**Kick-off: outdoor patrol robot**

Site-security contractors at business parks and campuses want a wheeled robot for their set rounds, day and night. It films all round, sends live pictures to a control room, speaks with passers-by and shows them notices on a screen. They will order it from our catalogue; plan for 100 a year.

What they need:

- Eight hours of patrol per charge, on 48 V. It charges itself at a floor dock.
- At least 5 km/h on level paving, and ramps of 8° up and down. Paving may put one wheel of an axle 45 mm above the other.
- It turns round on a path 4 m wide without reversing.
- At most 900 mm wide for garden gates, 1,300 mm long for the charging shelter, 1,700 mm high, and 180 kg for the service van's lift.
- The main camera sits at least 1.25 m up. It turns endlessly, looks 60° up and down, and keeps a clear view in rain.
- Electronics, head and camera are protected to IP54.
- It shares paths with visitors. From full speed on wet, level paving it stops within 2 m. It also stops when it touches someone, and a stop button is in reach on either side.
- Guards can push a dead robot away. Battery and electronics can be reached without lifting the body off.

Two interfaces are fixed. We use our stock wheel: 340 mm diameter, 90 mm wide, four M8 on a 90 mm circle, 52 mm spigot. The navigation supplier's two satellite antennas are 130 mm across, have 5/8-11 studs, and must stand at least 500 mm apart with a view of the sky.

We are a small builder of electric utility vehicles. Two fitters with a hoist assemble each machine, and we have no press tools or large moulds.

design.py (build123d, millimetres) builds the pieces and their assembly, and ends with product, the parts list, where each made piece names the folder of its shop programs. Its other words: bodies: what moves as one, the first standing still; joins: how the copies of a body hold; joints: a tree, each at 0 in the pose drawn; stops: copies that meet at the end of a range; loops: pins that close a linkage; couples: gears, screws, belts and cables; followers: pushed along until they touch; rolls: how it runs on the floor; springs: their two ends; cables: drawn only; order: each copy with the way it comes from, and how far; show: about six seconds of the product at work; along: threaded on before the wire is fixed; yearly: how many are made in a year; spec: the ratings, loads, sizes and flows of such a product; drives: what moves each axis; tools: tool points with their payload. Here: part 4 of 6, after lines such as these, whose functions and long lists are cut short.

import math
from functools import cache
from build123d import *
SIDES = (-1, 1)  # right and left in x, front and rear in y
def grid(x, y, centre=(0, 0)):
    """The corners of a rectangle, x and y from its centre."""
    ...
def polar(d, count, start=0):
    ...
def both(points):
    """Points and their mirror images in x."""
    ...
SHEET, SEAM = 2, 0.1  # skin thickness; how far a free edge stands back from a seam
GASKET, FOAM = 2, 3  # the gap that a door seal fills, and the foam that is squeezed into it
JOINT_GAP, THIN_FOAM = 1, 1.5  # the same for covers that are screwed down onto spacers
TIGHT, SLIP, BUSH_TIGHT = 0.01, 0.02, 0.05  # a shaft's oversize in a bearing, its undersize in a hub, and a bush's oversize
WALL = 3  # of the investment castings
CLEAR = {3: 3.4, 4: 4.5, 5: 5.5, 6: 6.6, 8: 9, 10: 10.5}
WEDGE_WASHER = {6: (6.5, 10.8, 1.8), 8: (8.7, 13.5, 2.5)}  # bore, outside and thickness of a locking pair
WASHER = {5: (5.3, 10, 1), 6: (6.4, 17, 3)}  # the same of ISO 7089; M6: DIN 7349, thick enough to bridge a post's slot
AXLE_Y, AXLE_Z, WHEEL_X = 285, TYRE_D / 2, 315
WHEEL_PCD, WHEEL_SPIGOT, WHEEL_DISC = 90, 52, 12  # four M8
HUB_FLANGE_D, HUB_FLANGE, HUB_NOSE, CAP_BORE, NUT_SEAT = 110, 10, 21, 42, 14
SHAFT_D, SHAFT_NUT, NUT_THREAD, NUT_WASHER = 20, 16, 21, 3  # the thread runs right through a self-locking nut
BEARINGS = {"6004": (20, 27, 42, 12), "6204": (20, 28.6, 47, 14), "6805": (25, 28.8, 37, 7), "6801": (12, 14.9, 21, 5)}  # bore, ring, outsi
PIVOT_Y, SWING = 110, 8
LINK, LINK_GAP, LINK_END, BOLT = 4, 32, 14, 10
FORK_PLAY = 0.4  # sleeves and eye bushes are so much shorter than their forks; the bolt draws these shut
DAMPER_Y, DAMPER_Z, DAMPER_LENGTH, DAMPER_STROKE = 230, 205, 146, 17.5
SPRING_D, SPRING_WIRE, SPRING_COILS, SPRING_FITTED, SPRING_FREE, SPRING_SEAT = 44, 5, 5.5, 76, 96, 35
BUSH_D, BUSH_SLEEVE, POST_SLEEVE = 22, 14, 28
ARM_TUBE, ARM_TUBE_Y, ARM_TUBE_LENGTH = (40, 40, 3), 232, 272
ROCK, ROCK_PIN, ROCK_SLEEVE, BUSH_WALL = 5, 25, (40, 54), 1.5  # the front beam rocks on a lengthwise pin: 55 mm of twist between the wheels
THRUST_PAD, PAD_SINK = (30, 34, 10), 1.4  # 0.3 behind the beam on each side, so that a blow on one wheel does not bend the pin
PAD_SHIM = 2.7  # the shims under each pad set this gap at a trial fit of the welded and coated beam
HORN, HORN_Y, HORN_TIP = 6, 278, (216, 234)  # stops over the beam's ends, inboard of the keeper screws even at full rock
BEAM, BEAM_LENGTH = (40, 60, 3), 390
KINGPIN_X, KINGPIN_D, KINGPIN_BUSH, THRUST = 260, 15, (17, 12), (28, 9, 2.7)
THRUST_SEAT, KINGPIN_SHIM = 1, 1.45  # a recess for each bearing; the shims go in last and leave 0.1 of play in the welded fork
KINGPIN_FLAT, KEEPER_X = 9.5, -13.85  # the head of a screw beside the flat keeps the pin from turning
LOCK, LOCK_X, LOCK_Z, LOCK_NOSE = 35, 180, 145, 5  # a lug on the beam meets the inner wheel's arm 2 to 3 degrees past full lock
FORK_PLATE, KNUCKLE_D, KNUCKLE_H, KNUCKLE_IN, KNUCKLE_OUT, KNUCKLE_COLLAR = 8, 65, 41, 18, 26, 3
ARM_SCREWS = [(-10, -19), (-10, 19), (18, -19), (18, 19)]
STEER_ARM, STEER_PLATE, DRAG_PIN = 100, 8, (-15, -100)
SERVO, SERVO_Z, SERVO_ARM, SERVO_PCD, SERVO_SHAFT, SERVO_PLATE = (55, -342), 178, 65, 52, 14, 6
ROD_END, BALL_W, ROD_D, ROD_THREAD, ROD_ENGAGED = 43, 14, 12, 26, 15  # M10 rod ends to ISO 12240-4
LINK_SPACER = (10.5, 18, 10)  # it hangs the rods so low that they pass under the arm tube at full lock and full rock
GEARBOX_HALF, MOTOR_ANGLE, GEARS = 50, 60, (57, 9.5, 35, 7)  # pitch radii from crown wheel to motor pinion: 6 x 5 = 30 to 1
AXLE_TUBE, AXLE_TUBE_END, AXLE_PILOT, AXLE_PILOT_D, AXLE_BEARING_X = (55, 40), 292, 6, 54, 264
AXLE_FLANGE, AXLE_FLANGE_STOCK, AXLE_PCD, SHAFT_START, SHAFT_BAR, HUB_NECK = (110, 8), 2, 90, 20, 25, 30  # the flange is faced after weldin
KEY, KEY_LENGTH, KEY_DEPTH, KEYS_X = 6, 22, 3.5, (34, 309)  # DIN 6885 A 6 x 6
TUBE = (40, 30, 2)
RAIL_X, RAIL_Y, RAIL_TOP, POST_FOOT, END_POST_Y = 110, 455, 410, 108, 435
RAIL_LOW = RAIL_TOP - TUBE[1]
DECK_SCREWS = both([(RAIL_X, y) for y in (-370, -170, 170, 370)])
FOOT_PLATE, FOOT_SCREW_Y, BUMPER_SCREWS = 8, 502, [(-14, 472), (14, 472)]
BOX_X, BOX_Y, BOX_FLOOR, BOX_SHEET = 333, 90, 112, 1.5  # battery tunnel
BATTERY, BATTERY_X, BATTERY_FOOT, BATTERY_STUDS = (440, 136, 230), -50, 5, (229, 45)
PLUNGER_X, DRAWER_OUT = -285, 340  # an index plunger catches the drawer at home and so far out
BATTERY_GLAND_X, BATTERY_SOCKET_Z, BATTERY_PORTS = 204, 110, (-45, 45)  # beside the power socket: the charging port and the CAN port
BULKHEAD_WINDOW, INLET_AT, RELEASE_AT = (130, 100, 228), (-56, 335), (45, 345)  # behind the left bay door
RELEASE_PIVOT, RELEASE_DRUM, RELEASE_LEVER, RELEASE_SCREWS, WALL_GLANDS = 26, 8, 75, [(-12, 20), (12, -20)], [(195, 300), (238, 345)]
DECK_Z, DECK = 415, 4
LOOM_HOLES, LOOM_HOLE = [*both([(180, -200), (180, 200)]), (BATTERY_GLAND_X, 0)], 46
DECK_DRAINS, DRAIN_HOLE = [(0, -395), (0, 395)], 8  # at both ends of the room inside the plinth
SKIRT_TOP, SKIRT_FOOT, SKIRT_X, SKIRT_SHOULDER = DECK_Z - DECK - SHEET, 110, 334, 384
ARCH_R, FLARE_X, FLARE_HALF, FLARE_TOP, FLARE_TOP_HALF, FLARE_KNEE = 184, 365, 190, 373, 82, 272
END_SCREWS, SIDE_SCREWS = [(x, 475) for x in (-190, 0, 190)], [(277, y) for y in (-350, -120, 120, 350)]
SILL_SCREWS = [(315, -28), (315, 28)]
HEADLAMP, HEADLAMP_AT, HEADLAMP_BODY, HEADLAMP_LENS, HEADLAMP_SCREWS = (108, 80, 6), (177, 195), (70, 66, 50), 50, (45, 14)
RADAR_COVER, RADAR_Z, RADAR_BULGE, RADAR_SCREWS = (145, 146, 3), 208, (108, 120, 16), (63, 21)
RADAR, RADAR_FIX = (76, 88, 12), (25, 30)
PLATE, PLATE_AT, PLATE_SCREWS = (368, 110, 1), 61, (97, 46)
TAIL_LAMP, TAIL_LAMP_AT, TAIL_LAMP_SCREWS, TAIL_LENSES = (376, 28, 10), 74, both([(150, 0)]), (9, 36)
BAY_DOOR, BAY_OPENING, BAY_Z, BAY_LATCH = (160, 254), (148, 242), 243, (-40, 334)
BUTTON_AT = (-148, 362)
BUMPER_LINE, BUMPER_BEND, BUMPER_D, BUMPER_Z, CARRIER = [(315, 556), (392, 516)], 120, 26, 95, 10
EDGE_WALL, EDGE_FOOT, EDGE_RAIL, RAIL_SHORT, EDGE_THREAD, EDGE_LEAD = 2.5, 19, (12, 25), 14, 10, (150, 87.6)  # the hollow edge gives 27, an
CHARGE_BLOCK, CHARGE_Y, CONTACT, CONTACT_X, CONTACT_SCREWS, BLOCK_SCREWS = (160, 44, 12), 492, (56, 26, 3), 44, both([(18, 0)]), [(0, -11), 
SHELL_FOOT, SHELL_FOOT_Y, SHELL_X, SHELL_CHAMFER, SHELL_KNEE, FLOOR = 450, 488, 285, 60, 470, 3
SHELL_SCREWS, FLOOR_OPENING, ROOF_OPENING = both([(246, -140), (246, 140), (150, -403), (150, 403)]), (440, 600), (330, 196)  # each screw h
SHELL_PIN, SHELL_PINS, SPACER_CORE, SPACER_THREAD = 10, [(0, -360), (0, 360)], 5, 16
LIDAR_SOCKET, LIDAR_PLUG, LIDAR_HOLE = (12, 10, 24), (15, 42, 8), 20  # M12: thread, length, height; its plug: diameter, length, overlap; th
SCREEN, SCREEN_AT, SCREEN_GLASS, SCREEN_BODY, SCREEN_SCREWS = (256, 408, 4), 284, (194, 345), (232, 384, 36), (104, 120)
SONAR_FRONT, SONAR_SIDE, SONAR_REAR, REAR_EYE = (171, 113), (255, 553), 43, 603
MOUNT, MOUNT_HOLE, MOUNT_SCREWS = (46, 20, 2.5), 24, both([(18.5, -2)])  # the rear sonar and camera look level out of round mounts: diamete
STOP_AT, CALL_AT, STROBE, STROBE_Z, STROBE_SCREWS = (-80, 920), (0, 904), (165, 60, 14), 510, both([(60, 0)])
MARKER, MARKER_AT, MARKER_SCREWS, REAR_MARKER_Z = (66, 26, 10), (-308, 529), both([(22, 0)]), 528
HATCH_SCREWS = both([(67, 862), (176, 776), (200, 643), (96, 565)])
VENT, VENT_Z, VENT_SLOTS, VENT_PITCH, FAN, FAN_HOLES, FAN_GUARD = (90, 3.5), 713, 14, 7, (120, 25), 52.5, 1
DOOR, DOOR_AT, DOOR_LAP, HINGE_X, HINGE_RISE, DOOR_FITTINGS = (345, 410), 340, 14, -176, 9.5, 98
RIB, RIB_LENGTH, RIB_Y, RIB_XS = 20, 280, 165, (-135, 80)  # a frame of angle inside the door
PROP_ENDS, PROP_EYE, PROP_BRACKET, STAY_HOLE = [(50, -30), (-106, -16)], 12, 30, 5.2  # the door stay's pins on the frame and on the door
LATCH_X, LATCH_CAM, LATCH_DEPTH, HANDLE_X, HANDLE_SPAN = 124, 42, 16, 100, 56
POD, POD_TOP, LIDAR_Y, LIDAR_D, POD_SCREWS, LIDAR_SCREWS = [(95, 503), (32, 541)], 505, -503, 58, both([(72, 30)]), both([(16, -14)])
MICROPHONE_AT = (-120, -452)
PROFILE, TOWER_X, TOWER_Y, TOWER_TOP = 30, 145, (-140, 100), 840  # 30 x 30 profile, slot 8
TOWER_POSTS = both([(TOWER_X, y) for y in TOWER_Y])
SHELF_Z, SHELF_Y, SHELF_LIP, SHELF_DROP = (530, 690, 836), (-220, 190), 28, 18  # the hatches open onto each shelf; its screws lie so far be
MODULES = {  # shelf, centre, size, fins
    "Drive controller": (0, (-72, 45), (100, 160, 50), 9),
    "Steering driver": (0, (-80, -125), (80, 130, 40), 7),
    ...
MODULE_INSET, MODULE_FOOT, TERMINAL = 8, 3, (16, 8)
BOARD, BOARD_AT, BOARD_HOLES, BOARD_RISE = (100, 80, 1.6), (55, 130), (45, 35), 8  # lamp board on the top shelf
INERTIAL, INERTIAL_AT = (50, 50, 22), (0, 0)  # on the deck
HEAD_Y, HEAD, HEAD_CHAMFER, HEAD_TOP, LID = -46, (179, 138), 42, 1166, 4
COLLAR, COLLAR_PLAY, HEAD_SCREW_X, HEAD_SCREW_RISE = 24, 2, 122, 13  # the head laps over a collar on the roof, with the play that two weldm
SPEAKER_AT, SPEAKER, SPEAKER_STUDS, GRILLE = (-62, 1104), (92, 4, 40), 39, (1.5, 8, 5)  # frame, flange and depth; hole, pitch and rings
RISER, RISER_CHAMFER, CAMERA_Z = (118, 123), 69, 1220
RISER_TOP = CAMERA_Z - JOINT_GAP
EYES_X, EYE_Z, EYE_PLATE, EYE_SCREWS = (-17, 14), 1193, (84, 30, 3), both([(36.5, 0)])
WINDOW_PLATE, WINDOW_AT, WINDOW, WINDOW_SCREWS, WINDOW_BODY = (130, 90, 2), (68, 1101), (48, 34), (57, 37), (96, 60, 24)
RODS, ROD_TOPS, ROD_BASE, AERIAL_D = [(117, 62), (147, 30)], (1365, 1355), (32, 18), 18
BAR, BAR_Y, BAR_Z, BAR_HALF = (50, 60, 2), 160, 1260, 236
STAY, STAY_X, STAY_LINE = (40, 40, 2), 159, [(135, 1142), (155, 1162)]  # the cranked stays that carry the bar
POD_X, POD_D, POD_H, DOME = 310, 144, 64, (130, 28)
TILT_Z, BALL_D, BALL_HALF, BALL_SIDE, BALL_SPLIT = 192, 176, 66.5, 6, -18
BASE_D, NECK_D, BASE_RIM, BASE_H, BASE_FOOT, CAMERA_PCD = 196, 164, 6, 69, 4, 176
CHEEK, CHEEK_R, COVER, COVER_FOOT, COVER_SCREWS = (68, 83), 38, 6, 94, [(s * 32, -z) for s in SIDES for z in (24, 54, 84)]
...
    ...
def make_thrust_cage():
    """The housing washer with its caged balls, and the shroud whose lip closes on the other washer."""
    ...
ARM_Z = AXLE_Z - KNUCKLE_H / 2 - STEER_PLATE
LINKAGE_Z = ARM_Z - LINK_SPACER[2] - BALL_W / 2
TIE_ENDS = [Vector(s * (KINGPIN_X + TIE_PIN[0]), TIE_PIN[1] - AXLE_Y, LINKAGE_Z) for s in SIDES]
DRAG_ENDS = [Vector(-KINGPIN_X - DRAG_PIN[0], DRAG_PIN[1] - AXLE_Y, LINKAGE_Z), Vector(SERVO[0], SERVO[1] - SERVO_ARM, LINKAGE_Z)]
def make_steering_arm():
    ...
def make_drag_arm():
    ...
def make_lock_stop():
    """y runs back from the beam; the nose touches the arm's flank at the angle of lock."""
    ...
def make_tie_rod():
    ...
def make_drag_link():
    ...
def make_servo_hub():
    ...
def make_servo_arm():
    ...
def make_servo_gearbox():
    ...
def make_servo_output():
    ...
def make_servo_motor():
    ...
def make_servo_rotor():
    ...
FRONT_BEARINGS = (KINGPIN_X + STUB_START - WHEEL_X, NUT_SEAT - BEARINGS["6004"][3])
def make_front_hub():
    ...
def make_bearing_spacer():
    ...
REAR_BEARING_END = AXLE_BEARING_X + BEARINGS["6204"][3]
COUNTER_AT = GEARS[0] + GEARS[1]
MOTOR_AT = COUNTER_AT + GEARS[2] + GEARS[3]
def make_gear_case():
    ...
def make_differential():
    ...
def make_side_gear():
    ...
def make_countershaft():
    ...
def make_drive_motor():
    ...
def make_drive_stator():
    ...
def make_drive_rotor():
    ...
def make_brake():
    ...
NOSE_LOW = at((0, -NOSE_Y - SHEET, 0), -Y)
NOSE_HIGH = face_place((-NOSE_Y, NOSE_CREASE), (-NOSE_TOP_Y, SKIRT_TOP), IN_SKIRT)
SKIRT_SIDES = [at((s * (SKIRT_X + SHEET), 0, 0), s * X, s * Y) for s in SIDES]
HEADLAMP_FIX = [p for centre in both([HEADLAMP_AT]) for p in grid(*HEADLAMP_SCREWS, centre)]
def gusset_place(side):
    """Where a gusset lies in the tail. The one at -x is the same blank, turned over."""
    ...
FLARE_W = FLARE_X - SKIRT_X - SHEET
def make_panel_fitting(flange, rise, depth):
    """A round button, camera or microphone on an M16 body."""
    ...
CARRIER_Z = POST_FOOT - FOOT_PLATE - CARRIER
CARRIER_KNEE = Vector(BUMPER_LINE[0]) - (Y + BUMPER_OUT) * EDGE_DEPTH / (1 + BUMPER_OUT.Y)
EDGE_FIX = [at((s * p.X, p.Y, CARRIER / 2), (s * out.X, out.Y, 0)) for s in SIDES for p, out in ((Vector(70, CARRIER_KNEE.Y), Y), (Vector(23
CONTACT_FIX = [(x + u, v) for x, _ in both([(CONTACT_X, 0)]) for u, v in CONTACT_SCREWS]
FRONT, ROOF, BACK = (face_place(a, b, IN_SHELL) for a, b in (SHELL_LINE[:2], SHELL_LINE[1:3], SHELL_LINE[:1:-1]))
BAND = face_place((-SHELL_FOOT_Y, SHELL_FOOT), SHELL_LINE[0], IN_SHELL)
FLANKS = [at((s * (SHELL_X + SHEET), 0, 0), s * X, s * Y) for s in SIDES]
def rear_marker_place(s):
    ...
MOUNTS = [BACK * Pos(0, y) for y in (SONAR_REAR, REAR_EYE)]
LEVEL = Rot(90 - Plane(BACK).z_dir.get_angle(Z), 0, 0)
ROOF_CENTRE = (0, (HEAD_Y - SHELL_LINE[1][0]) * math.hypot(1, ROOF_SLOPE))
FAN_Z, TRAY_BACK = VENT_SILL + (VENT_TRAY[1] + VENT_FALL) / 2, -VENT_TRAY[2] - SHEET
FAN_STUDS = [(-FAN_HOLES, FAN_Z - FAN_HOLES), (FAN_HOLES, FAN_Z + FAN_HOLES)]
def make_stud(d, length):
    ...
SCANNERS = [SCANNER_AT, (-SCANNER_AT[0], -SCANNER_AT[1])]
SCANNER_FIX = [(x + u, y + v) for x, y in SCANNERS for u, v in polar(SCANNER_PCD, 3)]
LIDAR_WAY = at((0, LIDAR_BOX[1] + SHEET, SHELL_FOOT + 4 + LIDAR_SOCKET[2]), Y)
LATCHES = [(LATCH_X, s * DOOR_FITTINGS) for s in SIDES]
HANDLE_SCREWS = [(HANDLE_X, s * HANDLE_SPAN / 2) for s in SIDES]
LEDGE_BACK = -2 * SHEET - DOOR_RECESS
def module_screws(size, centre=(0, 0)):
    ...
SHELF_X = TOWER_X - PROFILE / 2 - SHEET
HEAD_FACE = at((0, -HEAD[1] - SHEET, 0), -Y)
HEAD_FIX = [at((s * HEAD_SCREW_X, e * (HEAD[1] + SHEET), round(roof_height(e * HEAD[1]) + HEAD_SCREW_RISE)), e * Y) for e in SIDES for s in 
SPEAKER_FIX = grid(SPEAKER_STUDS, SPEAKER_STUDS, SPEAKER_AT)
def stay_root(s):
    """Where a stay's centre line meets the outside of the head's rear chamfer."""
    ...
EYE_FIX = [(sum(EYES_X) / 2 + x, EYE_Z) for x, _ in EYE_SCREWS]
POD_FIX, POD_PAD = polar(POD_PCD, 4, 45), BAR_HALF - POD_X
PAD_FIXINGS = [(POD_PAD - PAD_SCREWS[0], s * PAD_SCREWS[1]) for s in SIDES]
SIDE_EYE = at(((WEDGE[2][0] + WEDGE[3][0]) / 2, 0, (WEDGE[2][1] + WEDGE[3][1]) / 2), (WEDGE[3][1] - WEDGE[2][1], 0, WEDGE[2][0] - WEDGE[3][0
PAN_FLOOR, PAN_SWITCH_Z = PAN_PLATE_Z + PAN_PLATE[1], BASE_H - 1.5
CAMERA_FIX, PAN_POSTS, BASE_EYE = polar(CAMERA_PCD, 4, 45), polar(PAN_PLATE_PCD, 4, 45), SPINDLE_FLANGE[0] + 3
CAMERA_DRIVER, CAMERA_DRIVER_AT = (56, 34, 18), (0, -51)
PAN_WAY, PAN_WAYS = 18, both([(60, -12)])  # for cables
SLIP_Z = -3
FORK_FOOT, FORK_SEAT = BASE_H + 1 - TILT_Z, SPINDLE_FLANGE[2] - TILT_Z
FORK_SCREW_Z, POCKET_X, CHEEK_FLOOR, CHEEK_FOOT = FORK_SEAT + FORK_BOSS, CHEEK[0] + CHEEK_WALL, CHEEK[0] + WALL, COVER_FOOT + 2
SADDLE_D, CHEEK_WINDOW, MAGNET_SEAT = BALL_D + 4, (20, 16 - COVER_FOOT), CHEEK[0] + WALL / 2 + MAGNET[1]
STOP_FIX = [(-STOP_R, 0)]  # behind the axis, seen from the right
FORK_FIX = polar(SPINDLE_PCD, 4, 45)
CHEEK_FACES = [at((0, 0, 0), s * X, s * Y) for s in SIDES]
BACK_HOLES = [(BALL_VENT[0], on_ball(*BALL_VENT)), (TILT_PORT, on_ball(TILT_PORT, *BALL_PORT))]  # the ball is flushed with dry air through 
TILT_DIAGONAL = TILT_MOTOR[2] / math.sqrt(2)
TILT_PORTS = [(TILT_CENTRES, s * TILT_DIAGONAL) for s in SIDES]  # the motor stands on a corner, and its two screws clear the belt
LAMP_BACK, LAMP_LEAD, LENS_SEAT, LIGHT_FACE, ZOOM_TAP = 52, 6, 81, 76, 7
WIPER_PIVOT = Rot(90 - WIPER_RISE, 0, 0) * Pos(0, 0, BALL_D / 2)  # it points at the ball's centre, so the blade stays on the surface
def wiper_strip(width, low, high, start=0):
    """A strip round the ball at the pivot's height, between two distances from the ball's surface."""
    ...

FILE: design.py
def make_wiper_arm():
    with BuildPart() as arm:
        for d, z0, z1 in ((7, -7.9, -3.1), (3, -3.1, 1), (12, 1, 6)):
            rod(d, z0, z1, place=WIPER_PIVOT)
        wiper_strip(2.5, 1.5, 3)
    return arm.part


def make_wiper_blade():
    with BuildPart() as blade:
        wiper_strip(1, -0.2, 1.5, start=28)
    return blade.part


def make_tilt_bracket():
    x, y, half, back = TILT_FACE, TILT_FOOT_Y, TILT_DIAGONAL + 6, TILT_CENTRES + 17
    foot = [(14, y, -36), (x, y, -36), (x, y, 36), (14, y, 36)]
    upright = [(x, y, -half), (x, back, -half), (x, back, half), (x, y, half)]
    with BuildPart() as bracket:
        add(folded([foot, upright], (0, TILT_CENTRES, 0)))
        holes(CLEAR[3], -y, SHEET - y, TILT_SCREWS, ALONG_Y)
        slots(22.4, BELT_SETTING, x, x + SHEET, [(TILT_CENTRES, 0)], ALONG_X)
        slots(CLEAR[3], BELT_SETTING, x, x + SHEET, TILT_PORTS, ALONG_X)  # one diagonal of NEMA 14
    return bracket.part


# ---------------------------------------------------------------- where each copy stands; a fastener's z points the way it comes from
def up(points, z=0, place=Location()):
    return [place * Pos(*p[:2], z) for p in points]


def down(points, z=0, place=Location()):
    return [place * Pos(*p[:2], z) * Rot(180, 0, 0) for p in points]


def on_each(places, how, points=((0, 0),), z=0):
    return [p for place in places for p in how(points, z, place)]


CORNERS = [(s, e) for e in SIDES for s in SIDES]  # front right, front left, rear right, rear left
ENDS = [Rot(0, 0, 180), Location()]  # for what is built toward +y
NOSE_AND_TAIL = ENDS[::-1]
MOTOR_WAY = Vector(0, math.cos(math.radians(MOTOR_ANGLE)), math.sin(math.radians(MOTOR_ANGLE)))
TRANSAXLE = at((0, AXLE_Y, AXLE_Z), X, MOTOR_WAY)
MOTOR = TRANSAXLE * Pos(MOTOR_AT, 0, 0)
HALF_AXLES = [at((0, AXLE_Y, AXLE_Z), s * X, MOTOR_WAY) for s in SIDES]
AXLE_SIDES = [at((0, AXLE_Y, AXLE_Z), s * X) for s in SIDES]
KNUCKLES = [at((s * KINGPIN_X, -AXLE_Y, AXLE_Z), s * X, s * Y) for s in SIDES]
KINGPINS = both([(KINGPIN_X, -AXLE_Y)])
ARM_FIX = both([(KINGPIN_X + x, y - AXLE_Y) for x, y in ARM_SCREWS])
THRUST_PLACES = [at((*p, AXLE_Z + k * (KNUCKLE_H / 2 - THRUST_SEAT)), k * Z) for p in KINGPINS for k in SIDES]
WHEELS = [k * Pos(0, 0, WHEEL_X - KINGPIN_X) for k in KNUCKLES] + [a * Pos(0, 0, WHEEL_X) for a in HALF_AXLES]
PIVOTS, LOW_EYES, TOP_EYES = ([at((s * RAIL_X, e * y, z), s * X) for s, e in CORNERS] for y, z in ((PIVOT_Y, AXLE_Z), (DAMPER_Y, DAMPER_Z), (DAMPER_Y, DAMPER_Z + DAMPER_LENGTH)))
DAMPERS = [Pos(p.position) for p in LOW_EYES]
LINK_XS = [s * RAIL_X + k * (LINK_GAP + LINK) / 2 for s in SIDES for k in SIDES]
ROCKER = at((0, -AXLE_Y, AXLE_Z), -Y)
ROCKER_PIN = at((0, -ARM_TUBE_Y - ARM_TUBE[0] / 2, AXLE_Z), -Y)
SERVO_PLACE = Pos(*SERVO, SERVO_Z)
LINK_PINS = [at(a, Z, b - a) for ends in (TIE_ENDS, DRAG_ENDS) for a, b in (ends, ends[::-1])]
ROD_ENDS = [p * at((0, 0, 0), -X, -Y) for p in LINK_PINS]
PIN_POINTS = [tuple(p.position) for p in LINK_PINS]
DECK_LOW, TUNNEL_FLOOR = DECK_Z - DECK, BOX_FLOOR + BOX_SHEET
BULKHEAD = at((BULKHEAD_X, 0, 0), X)
GLANDS = up([(BATTERY_GLAND_X, 0)], RAIL_LOW) + down(WALL_GLANDS, -BOX_Y, ALONG_Y)
THRUST_PADS = [at((s * RAIL_X, -ARM_TUBE_Y - ARM_TUBE[0] / 2 - PAD_SHIM, AXLE_Z), -Y) for s in SIDES]
KINGPIN_HEADS = [at((*p, AXLE_Z + KINGPIN_GRIP / 2), Z, s * X) for s, p in zip(SIDES, KINGPINS)]
CHARGER = at((0, CHARGE_Y, CARRIER_Z), -Z, X)
COVER_FIX = [*[(x, -y) for x, y in END_SCREWS], *END_SCREWS, *both(SIDE_SCREWS)]
TAIL_LAMP_PLACE = NOSE_AND_TAIL[1] * NOSE_HIGH * Pos(0, TAIL_LAMP_AT)
BAY_DOORS = on_each(SKIRT_SIDES, up, z=GASKET)
DOOR_FRAME_PLACE = BACK * Pos(0, DOOR_AT)
DOOR_PLACE = DOOR_FRAME_PLACE * Pos(0, 0, -SHEET)
PROP_Y = -RIB_Y - SHEET - PROP_EYE / 2
PROP_PINS = [DOOR_FRAME_PLACE * at((x, PROP_Y - s * PROP_EYE / 2, z), s * Y) for s, (x, z) in zip((1, -1), PROP_ENDS)]
PROP_EYES = [Vector(x, PROP_Y, z) for x, z in PROP_ENDS]
PROP = DOOR_FRAME_PLACE * at(PROP_EYES[0], PROP_EYES[1] - PROP_EYES[0], Y)
LATCH_PLACES = [p * Pos(*BAY_LATCH, SHEET) * Rot(0, 0, 90) for p in BAY_DOORS] + up(LATCHES, SHEET, DOOR_PLACE)
HINGES = [BACK * at((HINGE_X, DOOR_AT + s * DOOR_FITTINGS, HINGE_RISE), -Y) for s in SIDES]
SCREEN_PLACE = FRONT * Pos(0, SCREEN_AT, JOINT_GAP)
MOUNT_FACES = [place * LEVEL * Pos(0, 0, MOUNT[1]) for place in MOUNTS]
SONARS = up(both([SONAR_FRONT]), 0, FRONT) + on_each(FLANKS, up, both([SONAR_SIDE])) + MOUNT_FACES[:1]
STROBES = on_each(FLANKS, up, [(0, STROBE_Z)])
MARKERS = [f * Pos(s * MARKER_AT[0], MARKER_AT[1]) for s, f in zip(SIDES, FLANKS)] + [rear_marker_place(s) for s in SIDES]
HATCHES = on_each(FLANKS, up, z=JOINT_GAP)
STOPS, BUTTONS = ([p * Pos(s * y, z) for s, p in zip(SIDES, walls)] for walls, (y, z) in ((FLANKS, STOP_AT), (SKIRT_SIDES, BUTTON_AT)))
CALLS = on_each(FLANKS, up, [CALL_AT])
LIDAR_PLACE = Pos(0, LIDAR_Y, SHELL_FOOT + 4)
SHELF_FIX = [at((s * SHELF_X, y, z - SHELF_DROP), -s * X) for z in SHELF_Z for s in SIDES for y in TOWER_Y]
UNITS = {name: Pos(*centre, SHELF_Z[level]) for name, (level, centre, _, _) in MODULES.items()}
BOARD_PLACE = Pos(*BOARD_AT, SHELF_Z[2] - SHEET + BOARD_RISE)
HEAD_PLACE = Pos(0, HEAD_Y)
WINDOW_PLACE = HEAD_PLACE * HEAD_FACE * Pos(*WINDOW_AT, JOINT_GAP)
RISER_FACE = at((0, -RISER[1] - SHEET, EYE_Z), -Y)
PODS = [at((s * POD_X, BAR_Y, BAR_Z), Z, s * X) for s in SIDES]
POD_COVERS = on_each(PODS, up, z=-POD_H / 2)
WIDE_EYES = [HEAD_PLACE * RISER_FACE * Pos(EYES_X[1], 0), *[p * SIDE_EYE for p in POD_COVERS], MOUNT_FACES[1]]
SMALL_EYES = [HEAD_PLACE * RISER_FACE * Pos(EYES_X[0], 0), HEAD_PLACE * ENDS[0] * RISER_FACE]
RISER_PLACE, CAMERA = Pos(0, HEAD_Y, RISER_TOP), Pos(0, HEAD_Y, CAMERA_Z)
BALL = CAMERA * Pos(0, 0, TILT_Z)
CHEEKS = [BALL * cheek for cheek in CHEEK_FACES]
BALL_FRONT = BALL * ALONG_Y
PAN_DRIVE, TILT_DRIVE = CAMERA * at((0, PAN_CENTRES, PAN_FLOOR), -Z), BALL * at((TILT_FACE, TILT_CENTRES, 0), X, Y + Z)
PINIONS = [PAN_DRIVE * Pos(0, 0, 5), TILT_DRIVE * Pos(0, 0, TILT_PULLEY_X - TILT_FACE)]
PAN_PULLEY, TILT_PULLEY = CAMERA * at((0, 0, PAN_FLOOR - 5), -Z, -Y), BALL * at((TILT_PULLEY_X, 0, 0), X, -Y)
PAN_BEARINGS = up([(0, 0)], PAN_FLOOR, CAMERA) + up([(0, 0)], PAN_FLOOR + PAN_HOUSING - BEARINGS["6805"][3], CAMERA)

AT = {
    # frame
    "Battery tunnel": [Location()],
    "Tunnel lid": [Location()],
    "Pivot post": [at((s * RAIL_X, e * PIVOT_Y, POST_FOOT), Z, Y) for s, e in CORNERS],
    "Post sleeve": on_each(PIVOTS, up, z=-TUBE[1] / 2),
    "End post": [at((s * RAIL_X, e * END_POST_Y, POST_FOOT), Z, Y) for s, e in CORNERS],
    "Foot plate": [Pos(s * RAIL_X, 0, POST_FOOT - FOOT_PLATE) * ENDS[e > 0] for s, e in CORNERS],
    "Rail": [at((s * RAIL_X, 0, RAIL_TOP - TUBE[1] / 2), -Y) for s in SIDES],
    "Cross tube": [at((0, y, RAIL_TOP - TUBE[1] / 2), X) for y in (-END_POST_Y, -PIVOT_Y, PIVOT_Y, END_POST_Y)],
    "Damper lug": [at((x - LINK / 2, e * DAMPER_Y, DAMPER_Z + DAMPER_LENGTH), X) for e in SIDES for x in LINK_XS],
    "Bump horn": [at((0, -HORN_Y, 0), -s * Y, s * X) for s in SIDES],
    "Rivet nut": up(DECK_SCREWS, RAIL_TOP),
    "Sill pad": up(both([(SILL_SCREWS[0][0], 0)]), SKIRT_FOOT),
    "Sill nut": up(both(SILL_SCREWS), TUNNEL_FLOOR),
    "Battery gland": GLANDS,
    "Gland nut": on_each(GLANDS, down, z=-BOX_SHEET),
    "Drawer guide": GUIDE_PLACES,
    "Guide screw": down(GUIDE_FIX, BOX_FLOOR),
    "Battery drawer": [Pos(0, 0, DRAWER_Z)],
    "Battery": [Pos(BATTERY_X, 0, DRAWER_Z + SHEET)],
    "Battery stud": up(grid(*BATTERY_STUDS, (BATTERY_X, 0)), DRAWER_Z),
    "Battery nut": up(grid(*BATTERY_STUDS, (BATTERY_X, 0)), DRAWER_Z + SHEET + BATTERY_FOOT),
    "Drawer nut": down(DRAWER_FIX, -SHEET, BULKHEAD),
    "Drawer screw": up(DRAWER_FIX, SHEET, BULKHEAD),
    "Plunger nut": up([(PLUNGER_X, 0)], TUNNEL_FLOOR),
    "Plunger": up([(PLUNGER_X, 0)], BOX_FLOOR),
    "Plunger pin": up([(PLUNGER_X, 0)], BOX_FLOOR),
    "Bulkhead": [BULKHEAD],
    "Charging inlet": up([INLET_AT], SHEET, BULKHEAD),
    "Inlet nut": down([INLET_AT], 0, BULKHEAD),
    "Release base": [RELEASE_PLACE],
    "Release lever": [RELEASE_PLACE],
    "Release nut": down(RELEASE_SCREWS, -SHEET, RELEASE_PLACE),
    "Release screw": up(RELEASE_SCREWS, 3, RELEASE_PLACE),
    # suspension
    "Pivot bush": on_each(PIVOTS, up, z=-TUBE[1] / 2),
    "Pivot sleeve": on_each(PIVOTS, up, z=(FORK_PLAY - LINK_GAP) / 2),
    "Front link": [at((x + LINK / 2, -PIVOT_Y, AXLE_Z), -X, -Y) for x in LINK_XS],
    "Rear link": [at((x - LINK / 2, PIVOT_Y, AXLE_Z), X) for x in LINK_XS],
    "Damper body": DAMPERS,
    "Damper rod": DAMPERS,
    "Coil spring": on_each(DAMPERS, up, z=SPRING_SEAT),
    "Spring collar": on_each(DAMPERS, up, z=SPRING_SEAT),
    "Eye bush": [p * turn for p in LOW_EYES + TOP_EYES for turn in (Location(), Rot(180, 0, 0))],
    "Suspension bolt": on_each(PIVOTS + LOW_EYES + TOP_EYES, up, z=LINK_GAP / 2 + LINK),
    "Suspension nut": on_each(PIVOTS + LOW_EYES + TOP_EYES, down, z=-LINK_GAP / 2 - LINK),
    # front axle and steering
    "Arm tube": [at((0, -ARM_TUBE_Y, AXLE_Z), X, Z)],
    "Rocker pin": [ROCKER_PIN],
    "Pad shim": on_each(THRUST_PADS, up, z=-PAD_SHIM),
    "Thrust pad": THRUST_PADS,
    "Thrust pad screw": on_each(THRUST_PADS, up, z=THRUST_PAD[2] - PAD_SINK),
    "Rocker washer": up([(0, 0)], ROCK_END, ROCKER_PIN),
    "Rocker nut": up([(0, 0)], ROCK_END + NUT_WASHER, ROCKER_PIN),
    "Front beam": [at((0, -AXLE_Y, AXLE_Z), X)],
    "Rocker sleeve": up([(0, 0)], -ROCK_SLEEVE[1] / 2, ROCKER),
    "Rocker bush": up([(0, 0)], ROCK_SLEEVE[1] / 2, ROCKER) + down([(0, 0)], -ROCK_SLEEVE[1] / 2, ROCKER),
    "Fork plate": [at((s * KINGPIN_X, -AXLE_Y, AXLE_Z + k * BEAM[1] / 2), k * Z, s * X) for s in SIDES for k in SIDES],
    "Servo bracket": [Pos(*SERVO, SERVO_Z - SERVO_PLATE)],
    "Lock stop": up(both([(LOCK_X, BEAM[0] / 2 - AXLE_Y)]), LOCK_Z),
    "Knuckle": KNUCKLES,
    "Kingpin bush": on_each(THRUST_PLACES, up, z=-KINGPIN_BUSH[1]),
    "Thrust cage": THRUST_PLACES,
    "Thrust washer": on_each(THRUST_PLACES, up, z=THRUST[1] - THRUST[2]),
    "Kingpin shim": on_each(THRUST_PLACES, up, z=THRUST[1]),
    "Kingpin": KINGPIN_HEADS,
    "Keeper screw": on_each(KINGPIN_HEADS, up, [(KEEPER_X, 0)]),
    "Kingpin washer": down(KINGPINS, AXLE_Z - KINGPIN_GRIP / 2),
    "Kingpin nut": down(KINGPINS, AXLE_Z - KINGPIN_GRIP / 2 - 2.5),  # drawn up only until the thrust bearings have no play
    "Drag arm": [at((*KINGPINS[0], ARM_Z + STEER_PLATE), -Z, -X)],
    "Steering arm": [Pos(*KINGPINS[1], ARM_Z)],
    "Arm washer": up(ARM_FIX, AXLE_Z + KNUCKLE_H / 2),
    "Arm screw": up(ARM_FIX, AXLE_Z + KNUCKLE_H / 2 + WEDGE_WASHER[6][2]),
    "Tie rod": [at(sum(TIE_ENDS, Vector()) / 2, X)],
    "Drag link": [at(sum(DRAG_ENDS, Vector()) / 2, DRAG_ENDS[1] - DRAG_ENDS[0], Z)],
    "Rod end": ROD_ENDS,
    "Rod end ball": ROD_ENDS,
    "Rod lock nut": [p * at((ROD_END, 0, 0), X) for p in LINK_PINS],
    "Link bolt": down(PIN_POINTS, LINKAGE_Z - BALL_W / 2),
    "Link spacer": down(PIN_POINTS, ARM_Z),
    "Link nut": up(PIN_POINTS, ARM_Z + STEER_PLATE),
    "Servo gearbox": [SERVO_PLACE],
    "Servo output": [SERVO_PLACE],
    "Servo motor": [SERVO_PLACE],
    "Servo rotor": [SERVO_PLACE],
    "Servo screw": down(polar(SERVO_PCD, 4, 45), -SERVO_PLATE, SERVO_PLACE),
    "Servo hub": up([SERVO], ARM_Z),
    "Servo arm": up([SERVO], ARM_Z),
    "Servo washer": down([SERVO], ARM_Z),
    "Servo end screw": down([SERVO], ARM_Z - 1.5),
    "Front hub": WHEELS[:2],
    "Hub bearing inner": [w * Pos(0, 0, z) for w in WHEELS[:2] for z in FRONT_BEARINGS],
    "Hub bearing outer": [w * Pos(0, 0, z) for w in WHEELS[:2] for z in FRONT_BEARINGS],
    "Bearing spacer": on_each(WHEELS[:2], up, z=FRONT_BEARINGS[0] + BEARINGS["6004"][3]),
    "Axle nut": on_each(WHEELS[:2], up, z=NUT_SEAT) + on_each(WHEELS[2:], up, z=NUT_SEAT + NUT_WASHER),
    # rear axle and wheels
    "Gear case": [TRANSAXLE],
    "Differential": [TRANSAXLE],
    "Side gear": [TRANSAXLE],
    "Countershaft": [TRANSAXLE * Pos(COUNTER_AT, 0, 0)],
    "Drive motor": [MOTOR],
    "Drive stator": [MOTOR],
    "Drive rotor": [MOTOR],
    "Brake": [MOTOR],
    "Brake lever": [MOTOR],
    "Brake switch": [MOTOR],
    "Brake switch pin": [MOTOR],
    "Drive encoder": [MOTOR],
    "Axle tube": AXLE_SIDES,
    "Axle flange": on_each(AXLE_SIDES, up, z=GEARBOX_HALF),
    "Flange screw": on_each(AXLE_SIDES, up, polar(AXLE_PCD, 4, 45), GEARBOX_HALF + AXLE_FLANGE[1]),
    "Half shaft": HALF_AXLES,
    "Shaft key": [a * at((SHAFT_D / 2 - KEY_DEPTH, 0, z), X, Z) for a in HALF_AXLES for z in KEYS_X],
    "Axle bearing inner": on_each(HALF_AXLES, up, z=AXLE_BEARING_X),
    "Axle bearing outer": on_each(HALF_AXLES, up, z=AXLE_BEARING_X),
    "Circlip": on_each(HALF_AXLES, up, z=REAR_BEARING_END),
    "Shaft seal": on_each(HALF_AXLES, up, z=AXLE_TUBE_END - 8),
    "Rear hub": WHEELS[2:],
    "Axle washer": on_each(WHEELS[2:], up, z=NUT_SEAT),
    "Rim": WHEELS,
    "Tyre": WHEELS,
    "Wheel washer": on_each(WHEELS, up, polar(WHEEL_PCD, 4), WHEEL_DISC),
    "Wheel bolt": on_each(WHEELS, up, polar(WHEEL_PCD, 4), WHEEL_DISC + WEDGE_WASHER[8][2]),
    "Hub cap": on_each(WHEELS, up, z=HUB_NOSE),
    # deck, lower covers and bumpers
    "Deck": [Pos(0, 0, DECK_LOW)],
    "Deck screw": up(DECK_SCREWS, DECK_Z),
    "Grommet": up(LOOM_HOLES, DECK_Z),
    "Drain valve": down(DECK_DRAINS, DECK_LOW),
    "Nose": NOSE_AND_TAIL[:1],
    "Tail": NOSE_AND_TAIL[1:],
    "Tail gusset": [NOSE_AND_TAIL[1] * gusset_place(s) for s in SIDES],
    "Right side": [Location()],
    "Left side": [Location()],
    "Flare band": [at((s * (FLARE_X - FLARE_W / 2), e * AXLE_Y, 0), e * X, e * Y) for s in SIDES for e in SIDES],
    "Flare face": [at((s * (FLARE_X + SHEET / 2) - e * SHEET / 2, e * AXLE_Y, 0), e * X, e * Y) for s in SIDES for e in SIDES],
    "Cover nut": down(COVER_FIX, SKIRT_TOP),
    "Cover screw": up(COVER_FIX, DECK_Z),
    "Foot nut": up([(s * RAIL_X, e * FOOT_SCREW_Y) for s, e in CORNERS], SKIRT_FOOT),
    "Foot screw": down([(s * RAIL_X, e * FOOT_SCREW_Y) for s, e in CORNERS], CARRIER_Z),
    "Sill screw": down(both(SILL_SCREWS), SKIRT_FOOT - SHEET),
    "Headlamp": up(both([HEADLAMP_AT]), 0, NOSE_LOW),

    "Headlamp lens": up(both([HEADLAMP_AT]), 0, NOSE_LOW),
    "Nose nut": down(HEADLAMP_FIX + grid(*RADAR_SCREWS, (0, RADAR_Z)), -SHEET, NOSE_LOW),
    "Nose screw": up(HEADLAMP_FIX, HEADLAMP[2], NOSE_LOW) + up(grid(*RADAR_SCREWS, (0, RADAR_Z)), RADAR_COVER[2], NOSE_LOW),
    "Radar": up([(0, RADAR_Z)], 0, NOSE_LOW),
    "Radar screw": down(grid(*RADAR_FIX, (0, RADAR_Z)), -SHEET, NOSE_LOW),
    "Radar cover": up([(0, RADAR_Z)], 0, NOSE_LOW),
    "Licence plate": up([(0, PLATE_AT)], 0, NOSE_HIGH),
    "Plate nut": down(grid(*PLATE_SCREWS, (0, PLATE_AT)), -SHEET, NOSE_HIGH),
    "Plate screw": up(grid(*PLATE_SCREWS, (0, PLATE_AT)), PLATE[2], NOSE_HIGH),
    "Tail lamp": [TAIL_LAMP_PLACE],
    "Tail lamp screw": down(TAIL_LAMP_SCREWS, -SHEET, TAIL_LAMP_PLACE),
    "Bay seal": SKIRT_SIDES,
    "Bay door": BAY_DOORS,
    "Door hook": [at((s * (SKIRT_X + SHEET + GASKET), 0, BAY_Z - BAY_OPENING[1] / 2), s * Y, -s * X) for s in SIDES],
    "Latch": LATCH_PLACES,
    "Latch spindle": LATCH_PLACES,
    "Latch nut": on_each(LATCH_PLACES, down, z=-SHEET),
    "Latch cam": LATCH_PLACES[:2],
    "Door cam": LATCH_PLACES[2:],
    "Cam screw": on_each(LATCH_PLACES, down, z=-LATCH_DEPTH - 3),
    "Stop body": STOPS,
    "Stop head": STOPS,
    "Reset button": BUTTONS,
    "Button nut": on_each(BUTTONS, down, z=-SHEET),
    "Front carrier": [ENDS[0] * Pos(0, 0, CARRIER_Z)],
    "Rear carrier": [Pos(0, 0, CARRIER_Z)],
    "Contact grommet": up(both([(CONTACT_X, CHARGE_Y)]), CARRIER_Z + CARRIER),
    "Safety edge": on_each(ENDS, up, z=CARRIER_Z),
    "Edge rail": on_each(ENDS, up, z=CARRIER_Z),
    "Tail strip": up([(0, CARRIER_KNEE.Y + EDGE_RAIL[0] / 2)], BUMPER_Z + EDGE_RAIL[1] / 2),
    "Edge screw": [end * Pos(0, 0, CARRIER_Z) * place * Pos(0, 0, SHEET) for end in ENDS for place in EDGE_FIX],
    "Bumper screw": on_each(ENDS, down, both([(RAIL_X + x, y) for x, y in BUMPER_SCREWS]), CARRIER_Z),
    "Charging block": [CHARGER],
    "Block screw": up(BLOCK_SCREWS, CHARGE_BLOCK[2], CHARGER),
    "Charging contact": up(both([(CONTACT_X, 0)]), CHARGE_BLOCK[2] - 2, CHARGER),
    "Contact screw": up(CONTACT_FIX, CHARGE_BLOCK[2] - 2 + CONTACT[2], CHARGER),
    # tower and electronics
    "Tower post": up(TOWER_POSTS, DECK_Z),
    "Tower screw": down(TOWER_POSTS, DECK_LOW),
    "Power shelf": [Pos(0, 0, SHELF_Z[0])],
    "Computer shelf": [Pos(0, 0, SHELF_Z[1])],
    "Radio shelf": [Pos(0, 0, SHELF_Z[2])],
    "Shelf nut": SHELF_FIX,
    "Shelf washer": on_each(SHELF_FIX, down, z=-SHEET - PROFILE),
    "Shelf screw": on_each(SHELF_FIX, down, z=-SHEET - PROFILE - WASHER[6][2]),
    **{name: [place] for name, place in UNITS.items()},
    "Unit screw": [p for name, place in UNITS.items() for p in up(module_screws(MODULES[name][2]), MODULE_FOOT, place)],
    "Unit nut": [p for name, place in UNITS.items() for p in down(module_screws(MODULES[name][2]), -SHEET, place)],
    "Inertial unit": up([INERTIAL_AT], DECK_Z),
    "Inertial screw": down(module_screws(INERTIAL, INERTIAL_AT), DECK_LOW),
    "Board standoff": up(grid(*BOARD_HOLES), -BOARD_RISE, BOARD_PLACE),
    "Lamp board": [BOARD_PLACE],
    "Board screw": up(grid(*BOARD_HOLES), BOARD[2], BOARD_PLACE),
    # upper shell
    "Shell floor": [Pos(0, 0, SHELL_FOOT)],
    "Plinth": on_each(ENDS, up, z=DECK_Z),
    "Shell spacer": up(SHELL_SCREWS + SHELL_PINS, DECK_Z),
    "Shell screw": down(SHELL_SCREWS, DECK_LOW),
    "Shell pin": down(SHELL_PINS, DECK_Z),
    "Plinth gasket": [Pos(0, 0, DECK_Z)],
    "Shell front": [Location()],
    "Shell back": [Location()],
    "Shell roof": [Location()],
    "Shell flank": [at((-SHELL_X, 0, 0), X), FLANKS[1]],
    "Lidar box": [Location()],
    "Lidar grommet": [LIDAR_WAY],
    "Collar front": [HEAD_PLACE],
    "Collar back": [HEAD_PLACE],
    "Collar nut": on_each([HEAD_PLACE * p for p in HEAD_FIX], down, z=-2 * SHEET - COLLAR_PLAY),
    "Hatch nut": on_each(FLANKS, down, HATCH_SCREWS, -SHEET),
    "Hatch gasket": FLANKS,
    "Hatch spacer": on_each(FLANKS, up, HATCH_SCREWS),
    "Hatch": HATCHES,
    "Hatch screw": on_each(HATCHES, up, HATCH_SCREWS, SHEET),
    "Vent tray": HATCHES,
    "Vent baffle": HATCHES,
    "Fan stud": on_each(HATCHES, down, FAN_STUDS, TRAY_BACK + SHEET),
    "Fan": down([(0, FAN_Z)], TRAY_BACK, HATCHES[0]),
    "Exhaust fan": down([(0, FAN_Z)], TRAY_BACK, HATCHES[1]),
    "Fan guard": on_each(HATCHES, down, [(0, FAN_Z)], TRAY_BACK - FAN[1]),
    "Fan nut": on_each(HATCHES, down, FAN_STUDS, TRAY_BACK - FAN[1] - FAN_GUARD),
    "Screen gasket": [FRONT * Pos(0, SCREEN_AT)],
    "Screen": [SCREEN_PLACE],
    "Screen seal": [SCREEN_PLACE],
    "Screen glass": [SCREEN_PLACE],
    "Screen clamp": [SCREEN_PLACE * turn for turn in ENDS],
    "Screen screw": down(grid(*SCREEN_SCREWS), -SCREEN_BODY[2] - SHEET, SCREEN_PLACE),
    "Sonar": SONARS,
    "Sonar face": SONARS,
    "Call button": CALLS,
    "Microphone": down([MICROPHONE_AT], SHELL_FOOT),
    "Shell fitting nut": on_each(SONARS[:-1] + CALLS + STOPS, down, z=-SHEET) + up([MICROPHONE_AT], SHELL_FOOT + FLOOR),
    "Sensor mount": MOUNTS,
    "Mount nut": on_each(MOUNT_FACES, down, z=-MOUNT[2]),
    "Mount screw": on_each(MOUNTS, down, MOUNT_SCREWS, -SHEET),
    "Strobe": STROBES,
    "Strobe lens": STROBES,
    "Marker lamp": MARKERS,
    "Lamp screw": on_each(STROBES, down, STROBE_SCREWS, -SHEET) + on_each(MARKERS, down, MARKER_SCREWS, -SHEET),
    "Lidar pod": [Location()],
    "Pod screw": down(POD_SCREWS, -SHEET, BAND),
    "Lidar": [LIDAR_PLACE],
    "Lidar plug": [LIDAR_PLACE * at((0, LIDAR_D / 2 + LIDAR_SOCKET[1], LIDAR_SOCKET[2]), Y)],
    "Lidar screw": down(LIDAR_SCREWS, -4, LIDAR_PLACE),
    "Scanner": up(SCANNERS, SHELL_FOOT),
    "Scanner screw": up(SCANNER_FIX, SHELL_FOOT + FLOOR),
    "Door gasket": up([(0, 0)], LEDGE_BACK + SHEET, DOOR_FRAME_PLACE),
    "Door recess": up([(0, 0)], LEDGE_BACK + SHEET, DOOR_FRAME_PLACE),
    "Door ledge": up([(0, 0)], LEDGE_BACK, DOOR_FRAME_PLACE),
    "Rear door": [DOOR_PLACE],
    "Cross rib": [DOOR_PLACE * at((0, s * RIB_Y, 0), -s * X, s * Y) for s in SIDES],
    "Long rib": [DOOR_PLACE * at((x, 0, 0), -s * Y, -s * X) for s, x in zip(SIDES, RIB_XS)],
    "Stay bracket": [DOOR_FRAME_PLACE * at((PROP_ENDS[0][0], PROP_Y - PROP_EYE / 2, LEDGE_BACK), X, -Y)],
    "Door stay": [PROP],
    "Door stay rod": [PROP],
    "Stay screw": PROP_PINS,
    "Stay nut": on_each(PROP_PINS, down, z=-SHEET),
    "Hinge post": HINGES,
    "Hinge leaf": HINGES,
    "Handle": up([(HANDLE_X, 0)], SHEET, DOOR_PLACE),
    "Handle screw": down(HANDLE_SCREWS, 0, DOOR_PLACE),
    # head
    "Head gasket": up([ROOF_CENTRE], 0, ROOF),
    "Head front": [HEAD_PLACE],
    "Head back": [HEAD_PLACE],
    "Head screw": [HEAD_PLACE * p for p in HEAD_FIX],
    "Speaker": down([SPEAKER_AT], -SHEET, HEAD_PLACE * HEAD_FACE),
    "Speaker stud": down(SPEAKER_FIX, 0, HEAD_PLACE * HEAD_FACE),
    "Speaker nut": down(SPEAKER_FIX, -SHEET - SPEAKER[1], HEAD_PLACE * HEAD_FACE),
    "Head lid": [HEAD_PLACE * Pos(0, 0, HEAD_TOP)],
    "Riser front": [HEAD_PLACE],
    "Riser back": [HEAD_PLACE * ENDS[0]],
    "Riser lid": [RISER_PLACE],
    "Right stay": [at((HEAD_PLACE * stay_root(-1)).position, Y, -X)],
    "Left stay": [at((HEAD_PLACE * stay_root(1)).position, Y, -X)],
    "Stay knee": [at((s * STAY_X, *STAY_LINE[0]), Y + Z, -X) for s in SIDES],
    "Stay upright": [at((s * STAY_X, *STAY_LINE[1]), Z, -X) for s in SIDES],
    "Antenna bar": [at((0, BAR_Y, BAR_Z), X)],
    "Message bar": [at((0, BAR_Y + BAR[0] / 2, BAR_Z), Y)],
    "Antenna pod": PODS,
    "Pad screw": on_each(PODS, down, PAD_FIXINGS, -BAR[1] / 2),
    "Satellite antenna": on_each(PODS, up, z=POD_H / 2),
    "Antenna nut": on_each(PODS, down, z=POD_H / 2 - WALL),
    "Pod cover": POD_COVERS,
    "Pod cover screw": on_each(POD_COVERS, down, POD_FIX),
    "Wide camera": WIDE_EYES,
    "Small camera": SMALL_EYES,
    "Eye nut": on_each(WIDE_EYES[1:3] + SMALL_EYES[1:], down, z=-SHEET) + on_each([WIDE_EYES[0], SMALL_EYES[0]], down, z=-SHEET - EYE_PLATE[2]),
    "Eye plate": down([(sum(EYES_X) / 2, 0)], -SHEET, HEAD_PLACE * RISER_FACE),
    "Eye screw": up([(x, 0) for x, _ in EYE_FIX], 0, HEAD_PLACE * RISER_FACE),
    "Face sensor": [WINDOW_PLACE],
    "Face window": [WINDOW_PLACE],
    "Face lens": [WINDOW_PLACE],
    "Face gasket": up([(0, 0)], -JOINT_GAP, WINDOW_PLACE),
    "Sensor spacer": up(grid(*WINDOW_SCREWS), -JOINT_GAP, WINDOW_PLACE),
    "Sensor nut": down(grid(*WINDOW_SCREWS), -SHEET - JOINT_GAP, WINDOW_PLACE),
    "Sensor screw": up(grid(*WINDOW_SCREWS), WINDOW_PLATE[2], WINDOW_PLACE),
    "Aerial base": [at((s * (RODS[0][0] + RODS[1][0]) / 2, (RODS[0][1] + RODS[1][1]) / 2, HEAD_TOP), Z, (s * (RODS[1][0] - RODS[0][0]), RODS[1][1] - RODS[0][1], 0)) for s in SIDES],
    "Cellular aerial": up(both(RODS[:1]), HEAD_TOP + ROD_BASE[1]),
    "Wireless aerial": up(both(RODS[1:]), HEAD_TOP + ROD_BASE[1]),
    "Aerial nut": down(both(RODS), HEAD_TOP - LID),
    # camera
    "Camera nut": down(CAMERA_FIX, -LID, RISER_PLACE),
    "Camera gasket": [RISER_PLACE],
    "Camera spacer": up(CAMERA_FIX, 0, RISER_PLACE),
    "Camera screw": up(CAMERA_FIX, BASE_FOOT, CAMERA),
    "Camera base": [CAMERA],
    "Pan plate": [CAMERA * Pos(0, 0, PAN_PLATE_Z)],
    "Pan grommet": up(PAN_WAYS, PAN_FLOOR, CAMERA),
    "Pan plate screw": down(PAN_POSTS, PAN_PLATE_Z, CAMERA),
    "Pan housing": [CAMERA * Pos(0, 0, PAN_FLOOR)],
    "Housing screw": down(polar(HOUSING_PCD, 4, 45), PAN_PLATE_Z, CAMERA),
    "Pan bearing inner": PAN_BEARINGS,
    "Pan bearing outer": PAN_BEARINGS,
    "Pan spindle": [CAMERA],
    "Pan pulley": [PAN_PULLEY],
    "Pan belt": [CAMERA * at((0, 0, PAN_FLOOR - 16.5), Z, Y)],
    "Pan motor": [PAN_DRIVE],
    "Pan rotor": [PAN_DRIVE],
    "Motor pulley": PINIONS,
    "Set screw": [p * at((bore / 2 + 5, 0, 3.5), X) for p, bore in zip([PAN_PULLEY, TILT_PULLEY, *PINIONS], (25, 12, 5, 5))],
    "Stepper screw": up(grid(PAN_MOTOR[2] / 2, PAN_MOTOR[2] / 2), PAN_PLATE[1], PAN_DRIVE) + up(TILT_PORTS, TILT_FACE + SHEET, CHEEKS[1]),
    "Camera driver": up([CAMERA_DRIVER_AT], PAN_FLOOR, CAMERA),
    "Driver screw": down(module_screws(CAMERA_DRIVER, CAMERA_DRIVER_AT), PAN_PLATE_Z, CAMERA),
    "Slip post": up(SLIP_POSTS, SLIP_Z, CAMERA),
    "Slip strap": [CAMERA * Pos(0, 0, SLIP_Z - SHEET)],
    "Slip ring": [CAMERA * Pos(0, 0, SLIP_Z)],
    "Slip rotor": [CAMERA * Pos(0, 0, SLIP_Z)],
    "Slip screw": up(SLIP_POSTS, PAN_FLOOR, CAMERA) + down(SLIP_POSTS + SLIP_SCREWS, SLIP_Z - SHEET, CAMERA),
    "Spindle seal": [CAMERA * at((0, 0, SPINDLE_FLANGE[2]), Z, Y)],
    "Camera fork": [BALL],
    "Home magnet": down([PAN_HOME], FORK_FOOT, BALL) + up([TILT_HOME], MAGNET_SEAT, CHEEKS[0]),
    "Home switch": up([PAN_HOME], PAN_SWITCH_Z, CAMERA) + up([TILT_HOME], BALL_HALF, CHEEKS[0]),
    "Tilt stop": up(STOP_FIX, STOP_SEAT, CHEEKS[0]),
    "Fork screw": up(FORK_FIX, FORK_SCREW_Z, BALL),
    "Cheek cover": on_each(CHEEKS, up, z=CHEEK[1]),
    "Cheek screw": on_each(CHEEKS, up, COVER_SCREWS, CHEEK[1] + 3),
    "Floating trunnion": CHEEKS[:1],
    "Trunnion": CHEEKS[1:],
    "Trunnion seal": down([(0, 0)], TILT_PULLEY_X, CHEEKS[0]),
    "Vent plug": [BALL * BACK_HOLES[0][1]],
    "Tilt spacer": down([(0, 0)], BALL_HALF - BEARINGS["6801"][3], CHEEKS[1]),
    "Trunnion screw": on_each(CHEEKS, up, TRUNNION_SCREWS, POCKET_X + TRUNNION_FLANGE[1]),
    "Tilt bearing inner": on_each(CHEEKS, up, z=BALL_HALF - BEARINGS["6801"][3]),
    "Tilt bearing outer": on_each(CHEEKS, up, z=BALL_HALF - BEARINGS["6801"][3]),
    "Tilt pulley": [TILT_PULLEY],
    "Tilt belt": [BALL * at((TILT_PULLEY_X + 11.5, 0, 0), X)],
    "Tilt motor": [TILT_DRIVE],
    "Tilt rotor": [TILT_DRIVE],
    "Tilt bracket": [BALL],
    "Bracket screw": up(TILT_SCREWS, SHEET - TILT_FOOT_Y, BALL_FRONT),
    "Port plug": up(TILT_PORTS, BALL_HALF, CHEEKS[1]) + [BALL * BACK_HOLES[1][1]],
    "Ball driver": up([BALL_DRIVER_AT], -BALL_DRIVER_Y, BALL_FRONT),
    "Ball driver screw": up(BALL_DRIVER_SCREWS, 2 - BALL_DRIVER_Y, BALL_FRONT),
    "Light sensor": up([LIGHT_SENSOR], LIGHT_FACE, BALL_FRONT),
    "Ball shell": [BALL],
    "Ball face": [BALL],
    "Face screw": up(FACE_SCREWS, FACE_SEAT, BALL_FRONT),
    "Zoom block": [BALL],
    "Zoom screw": down(ZOOM_SCREWS, -ZOOM_FACE - 2, BALL_FRONT),
    "Lens window": up([(0, 0)], LENS_SEAT, BALL_FRONT),
    "Night lamp": [BALL * Rot(0, turn, 0) for turn in (180, 0)],
    "Wiper motor": [BALL * WIPER_PIVOT],
    "Wiper arm": [BALL],
    "Wiper blade": [BALL],
}


def xyz(point):
    return [round(v, 4) + 0 for v in (point.position if isinstance(point, Location) else point)]


def way_of(place):
    return xyz(Plane(place).z_dir)


def placed(name, piece):
    return [place * piece for place in AT[name]]


if __name__ == "__main__":
    assembly = Compound(children=[
        *placed("Battery tunnel", make_battery_tunnel()),  # Battery tunnel
        *placed("Tunnel lid", make_tunnel_lid()),  # Tunnel lid
        *placed("Pivot post", make_pivot_post()),  # Pivot post
        *placed("Post sleeve", make_post_sleeve()),  # Post sleeve
        *placed("End post", make_end_post()),  # End post
        *placed("Foot plate", make_foot_plate()),  # Foot plate
        *placed("Rail", make_rail()),  # Rail
        *placed("Cross tube", make_cross_tube()),  # Cross tube
        *placed("Damper lug", make_damper_lug()),  # Damper lug
        *placed("Bump horn", make_bump_horn()),  # Bump horn
        *placed("Rivet nut", make_rivet_nut()),  # Rivet nut
        *placed("Sill pad", make_sill_pad()),  # Sill pad
        *placed("Sill nut", make_clinch_nut(5)),  # Sill nut
        *placed("Battery gland", make_gland()),  # Battery gland
        *placed("Gland nut", make_nut(16, 24, 8)),  # Gland nut
        *placed("Drawer guide", make_drawer_guide()),  # Drawer guide
        *placed("Guide screw", make_button_screw(5, 12)),  # Guide screw
        *placed("Battery drawer", make_battery_drawer()),  # Battery drawer
        *placed("Battery", make_battery()),  # Battery
        *placed("Battery stud", make_stud(6, 18)),  # Battery stud
        *placed("Battery nut", make_nut(6, 10, 5.2, 1.8)),  # Battery nut
        *placed("Drawer nut", make_clinch_nut(5)),  # Drawer nut
        *placed("Drawer screw", make_button_screw(5, 10)),  # Drawer screw
        *placed("Plunger nut", make_weld_nut()),  # Plunger nut
        *placed("Plunger", make_plunger()),  # Plunger
        *placed("Plunger pin", make_plunger_pin()),  # Plunger pin
        *placed("Bulkhead", make_bulkhead()),  # Bulkhead
        *placed("Charging inlet", make_panel_fitting(28, 12, 22)),  # Charging inlet
        *placed("Inlet nut", make_nut(16, 24, 8)),  # Inlet nut
        *placed("Release base", make_release_base()),  # Release base
        *placed("Release lever", make_release_lever()),  # Release lever
        *placed("Release nut", make_clinch_nut(4)),  # Release nut
        *placed("Release screw", make_button_screw(4, 8)),  # Release screw
        *placed("Pivot bush", make_ring(BUSH_SLEEVE + 0.1, BUSH_D + BUSH_TIGHT, TUBE[1])),  # Pivot bush
        *placed("Pivot sleeve", make_pivot_sleeve()),  # Pivot sleeve
        *placed("Front link", make_front_link()),  # Front link
        *placed("Rear link", make_rear_link()),  # Rear link
        *placed("Damper body", make_damper_body()),  # Damper body
        *placed("Damper rod", make_damper_rod()),  # Damper rod
        *placed("Coil spring", make_coil_spring()),  # Coil spring
        *placed("Spring collar", make_spring_collar()),  # Spring collar
        *placed("Eye bush", make_eye_bush()),  # Eye bush
        *placed("Suspension bolt", make_cap_screw(10, 55)),  # Suspension bolt
        *placed("Suspension nut", make_nut(10, 16, 8.4, 3)),  # Suspension nut
        *placed("Arm tube", make_arm_tube()),  # Arm tube
        *placed("Rocker pin", make_rocker_pin()),  # Rocker pin
        *placed("Pad shim", make_ring(CLEAR[5], THRUST_PAD[0], PAD_SHIM)),  # Pad shim
        *placed("Thrust pad", make_thrust_pad()),  # Thrust pad
        *placed("Thrust pad screw", make_countersunk_screw(5, 16)),  # Thrust pad screw
        *placed("Rocker washer", make_ring(17, 30, NUT_WASHER)),  # Rocker washer
        *placed("Rocker nut", make_nut(16, 24, 14.8, 4.8)),  # Rocker nut
        *placed("Front beam", make_front_beam()),  # Front beam
        *placed("Rocker sleeve", make_rocker_sleeve()),  # Rocker sleeve
        *placed("Rocker bush", make_rocker_bush()),  # Rocker bush
        *placed("Fork plate", make_fork_plate()),  # Fork plate
        *placed("Servo bracket", make_servo_bracket()),  # Servo bracket
        *placed("Lock stop", make_lock_stop()),  # Lock stop
        *placed("Knuckle", make_knuckle()),  # Knuckle
        *placed("Kingpin bush", make_ring(KINGPIN_D, KINGPIN_BUSH[0] + BUSH_TIGHT, KINGPIN_BUSH[1])),  # Kingpin bush
        *placed("Thrust cage", make_thrust_cage()),  # Thrust cage
        *placed("Thrust washer", make_ring(KINGPIN_D, THRUST[0] - 2, THRUST[2])),  # Thrust washer
        *placed("Kingpin shim", make_ring(KINGPIN_D + 0.06, 21, KINGPIN_SHIM)),  # Kingpin shim
        *placed("Kingpin", make_kingpin()),  # Kingpin
        *placed("Keeper screw", make_cap_screw(5, 8)),  # Keeper screw
        *placed("Kingpin washer", make_ring(13, 24, 2.5)),  # Kingpin washer
        *placed("Kingpin nut", make_nut(12, 18, 10.8, 3.6)),  # Kingpin nut
        *placed("Drag arm", make_drag_arm()),  # Drag arm
        *placed("Steering arm", make_steering_arm()),  # Steering arm
        *placed("Arm washer", make_ring(*WEDGE_WASHER[6])),  # Arm washer
        *placed("Arm screw", make_cap_screw(6, 50)),  # Arm screw
        *placed("Tie rod", make_tie_rod()),  # Tie rod
        *placed("Drag link", make_drag_link()),  # Drag link
        *placed("Rod end", make_rod_end_female_body()),  # Rod end
        *placed("Rod end ball", make_rod_end_female_ball()),  # Rod end ball
        *placed("Rod lock nut", make_nut(10, 16, 5)),  # Rod lock nut
        *placed("Link bolt", make_cap_screw(10, 50)),  # Link bolt
        *placed("Link spacer", make_ring(*LINK_SPACER)),  # Link spacer
        *placed("Link nut", make_nut(10, 16, 8.4, 3)),  # Link nut
        *placed("Servo gearbox", make_servo_gearbox()),  # Servo gearbox
        *placed("Servo output", make_servo_output()),  # Servo output
        *placed("Servo motor", make_servo_motor()),  # Servo motor
        *placed("Servo rotor", make_servo_rotor()),  # Servo rotor

        *placed("Servo screw", make_cap_screw(5, 16)),  # Servo screw
        *placed("Servo hub", make_servo_hub()),  # Servo hub
        *placed("Servo arm", make_servo_arm()),  # Servo arm
        *placed("Servo washer", make_ring(5.5, 18, 1.5)),  # Servo washer
        *placed("Servo end screw", make_cap_screw(5, 12)),  # Servo end screw
        *placed("Front hub", make_front_hub()),  # Front hub
        *placed("Hub bearing inner", make_inner_ring("6004")),  # Hub bearing inner
        *placed("Hub bearing outer", make_outer_ring("6004")),  # Hub bearing outer
        *placed("Bearing spacer", make_bearing_spacer()),  # Bearing spacer
        *placed("Axle nut", make_nut(16, 24, 14.8, 4.8)),  # Axle nut
        *placed("Gear case", make_gear_case()),  # Gear case
        *placed("Differential", make_differential()),  # Differential
        *placed("Side gear", make_side_gear()),  # Side gear
        *placed("Countershaft", make_countershaft()),  # Countershaft
        *placed("Drive motor", make_drive_motor()),  # Drive motor
        *placed("Drive stator", make_drive_stator()),  # Drive stator
        *placed("Drive rotor", make_drive_rotor()),  # Drive rotor
        *placed("Brake", make_brake()),  # Brake
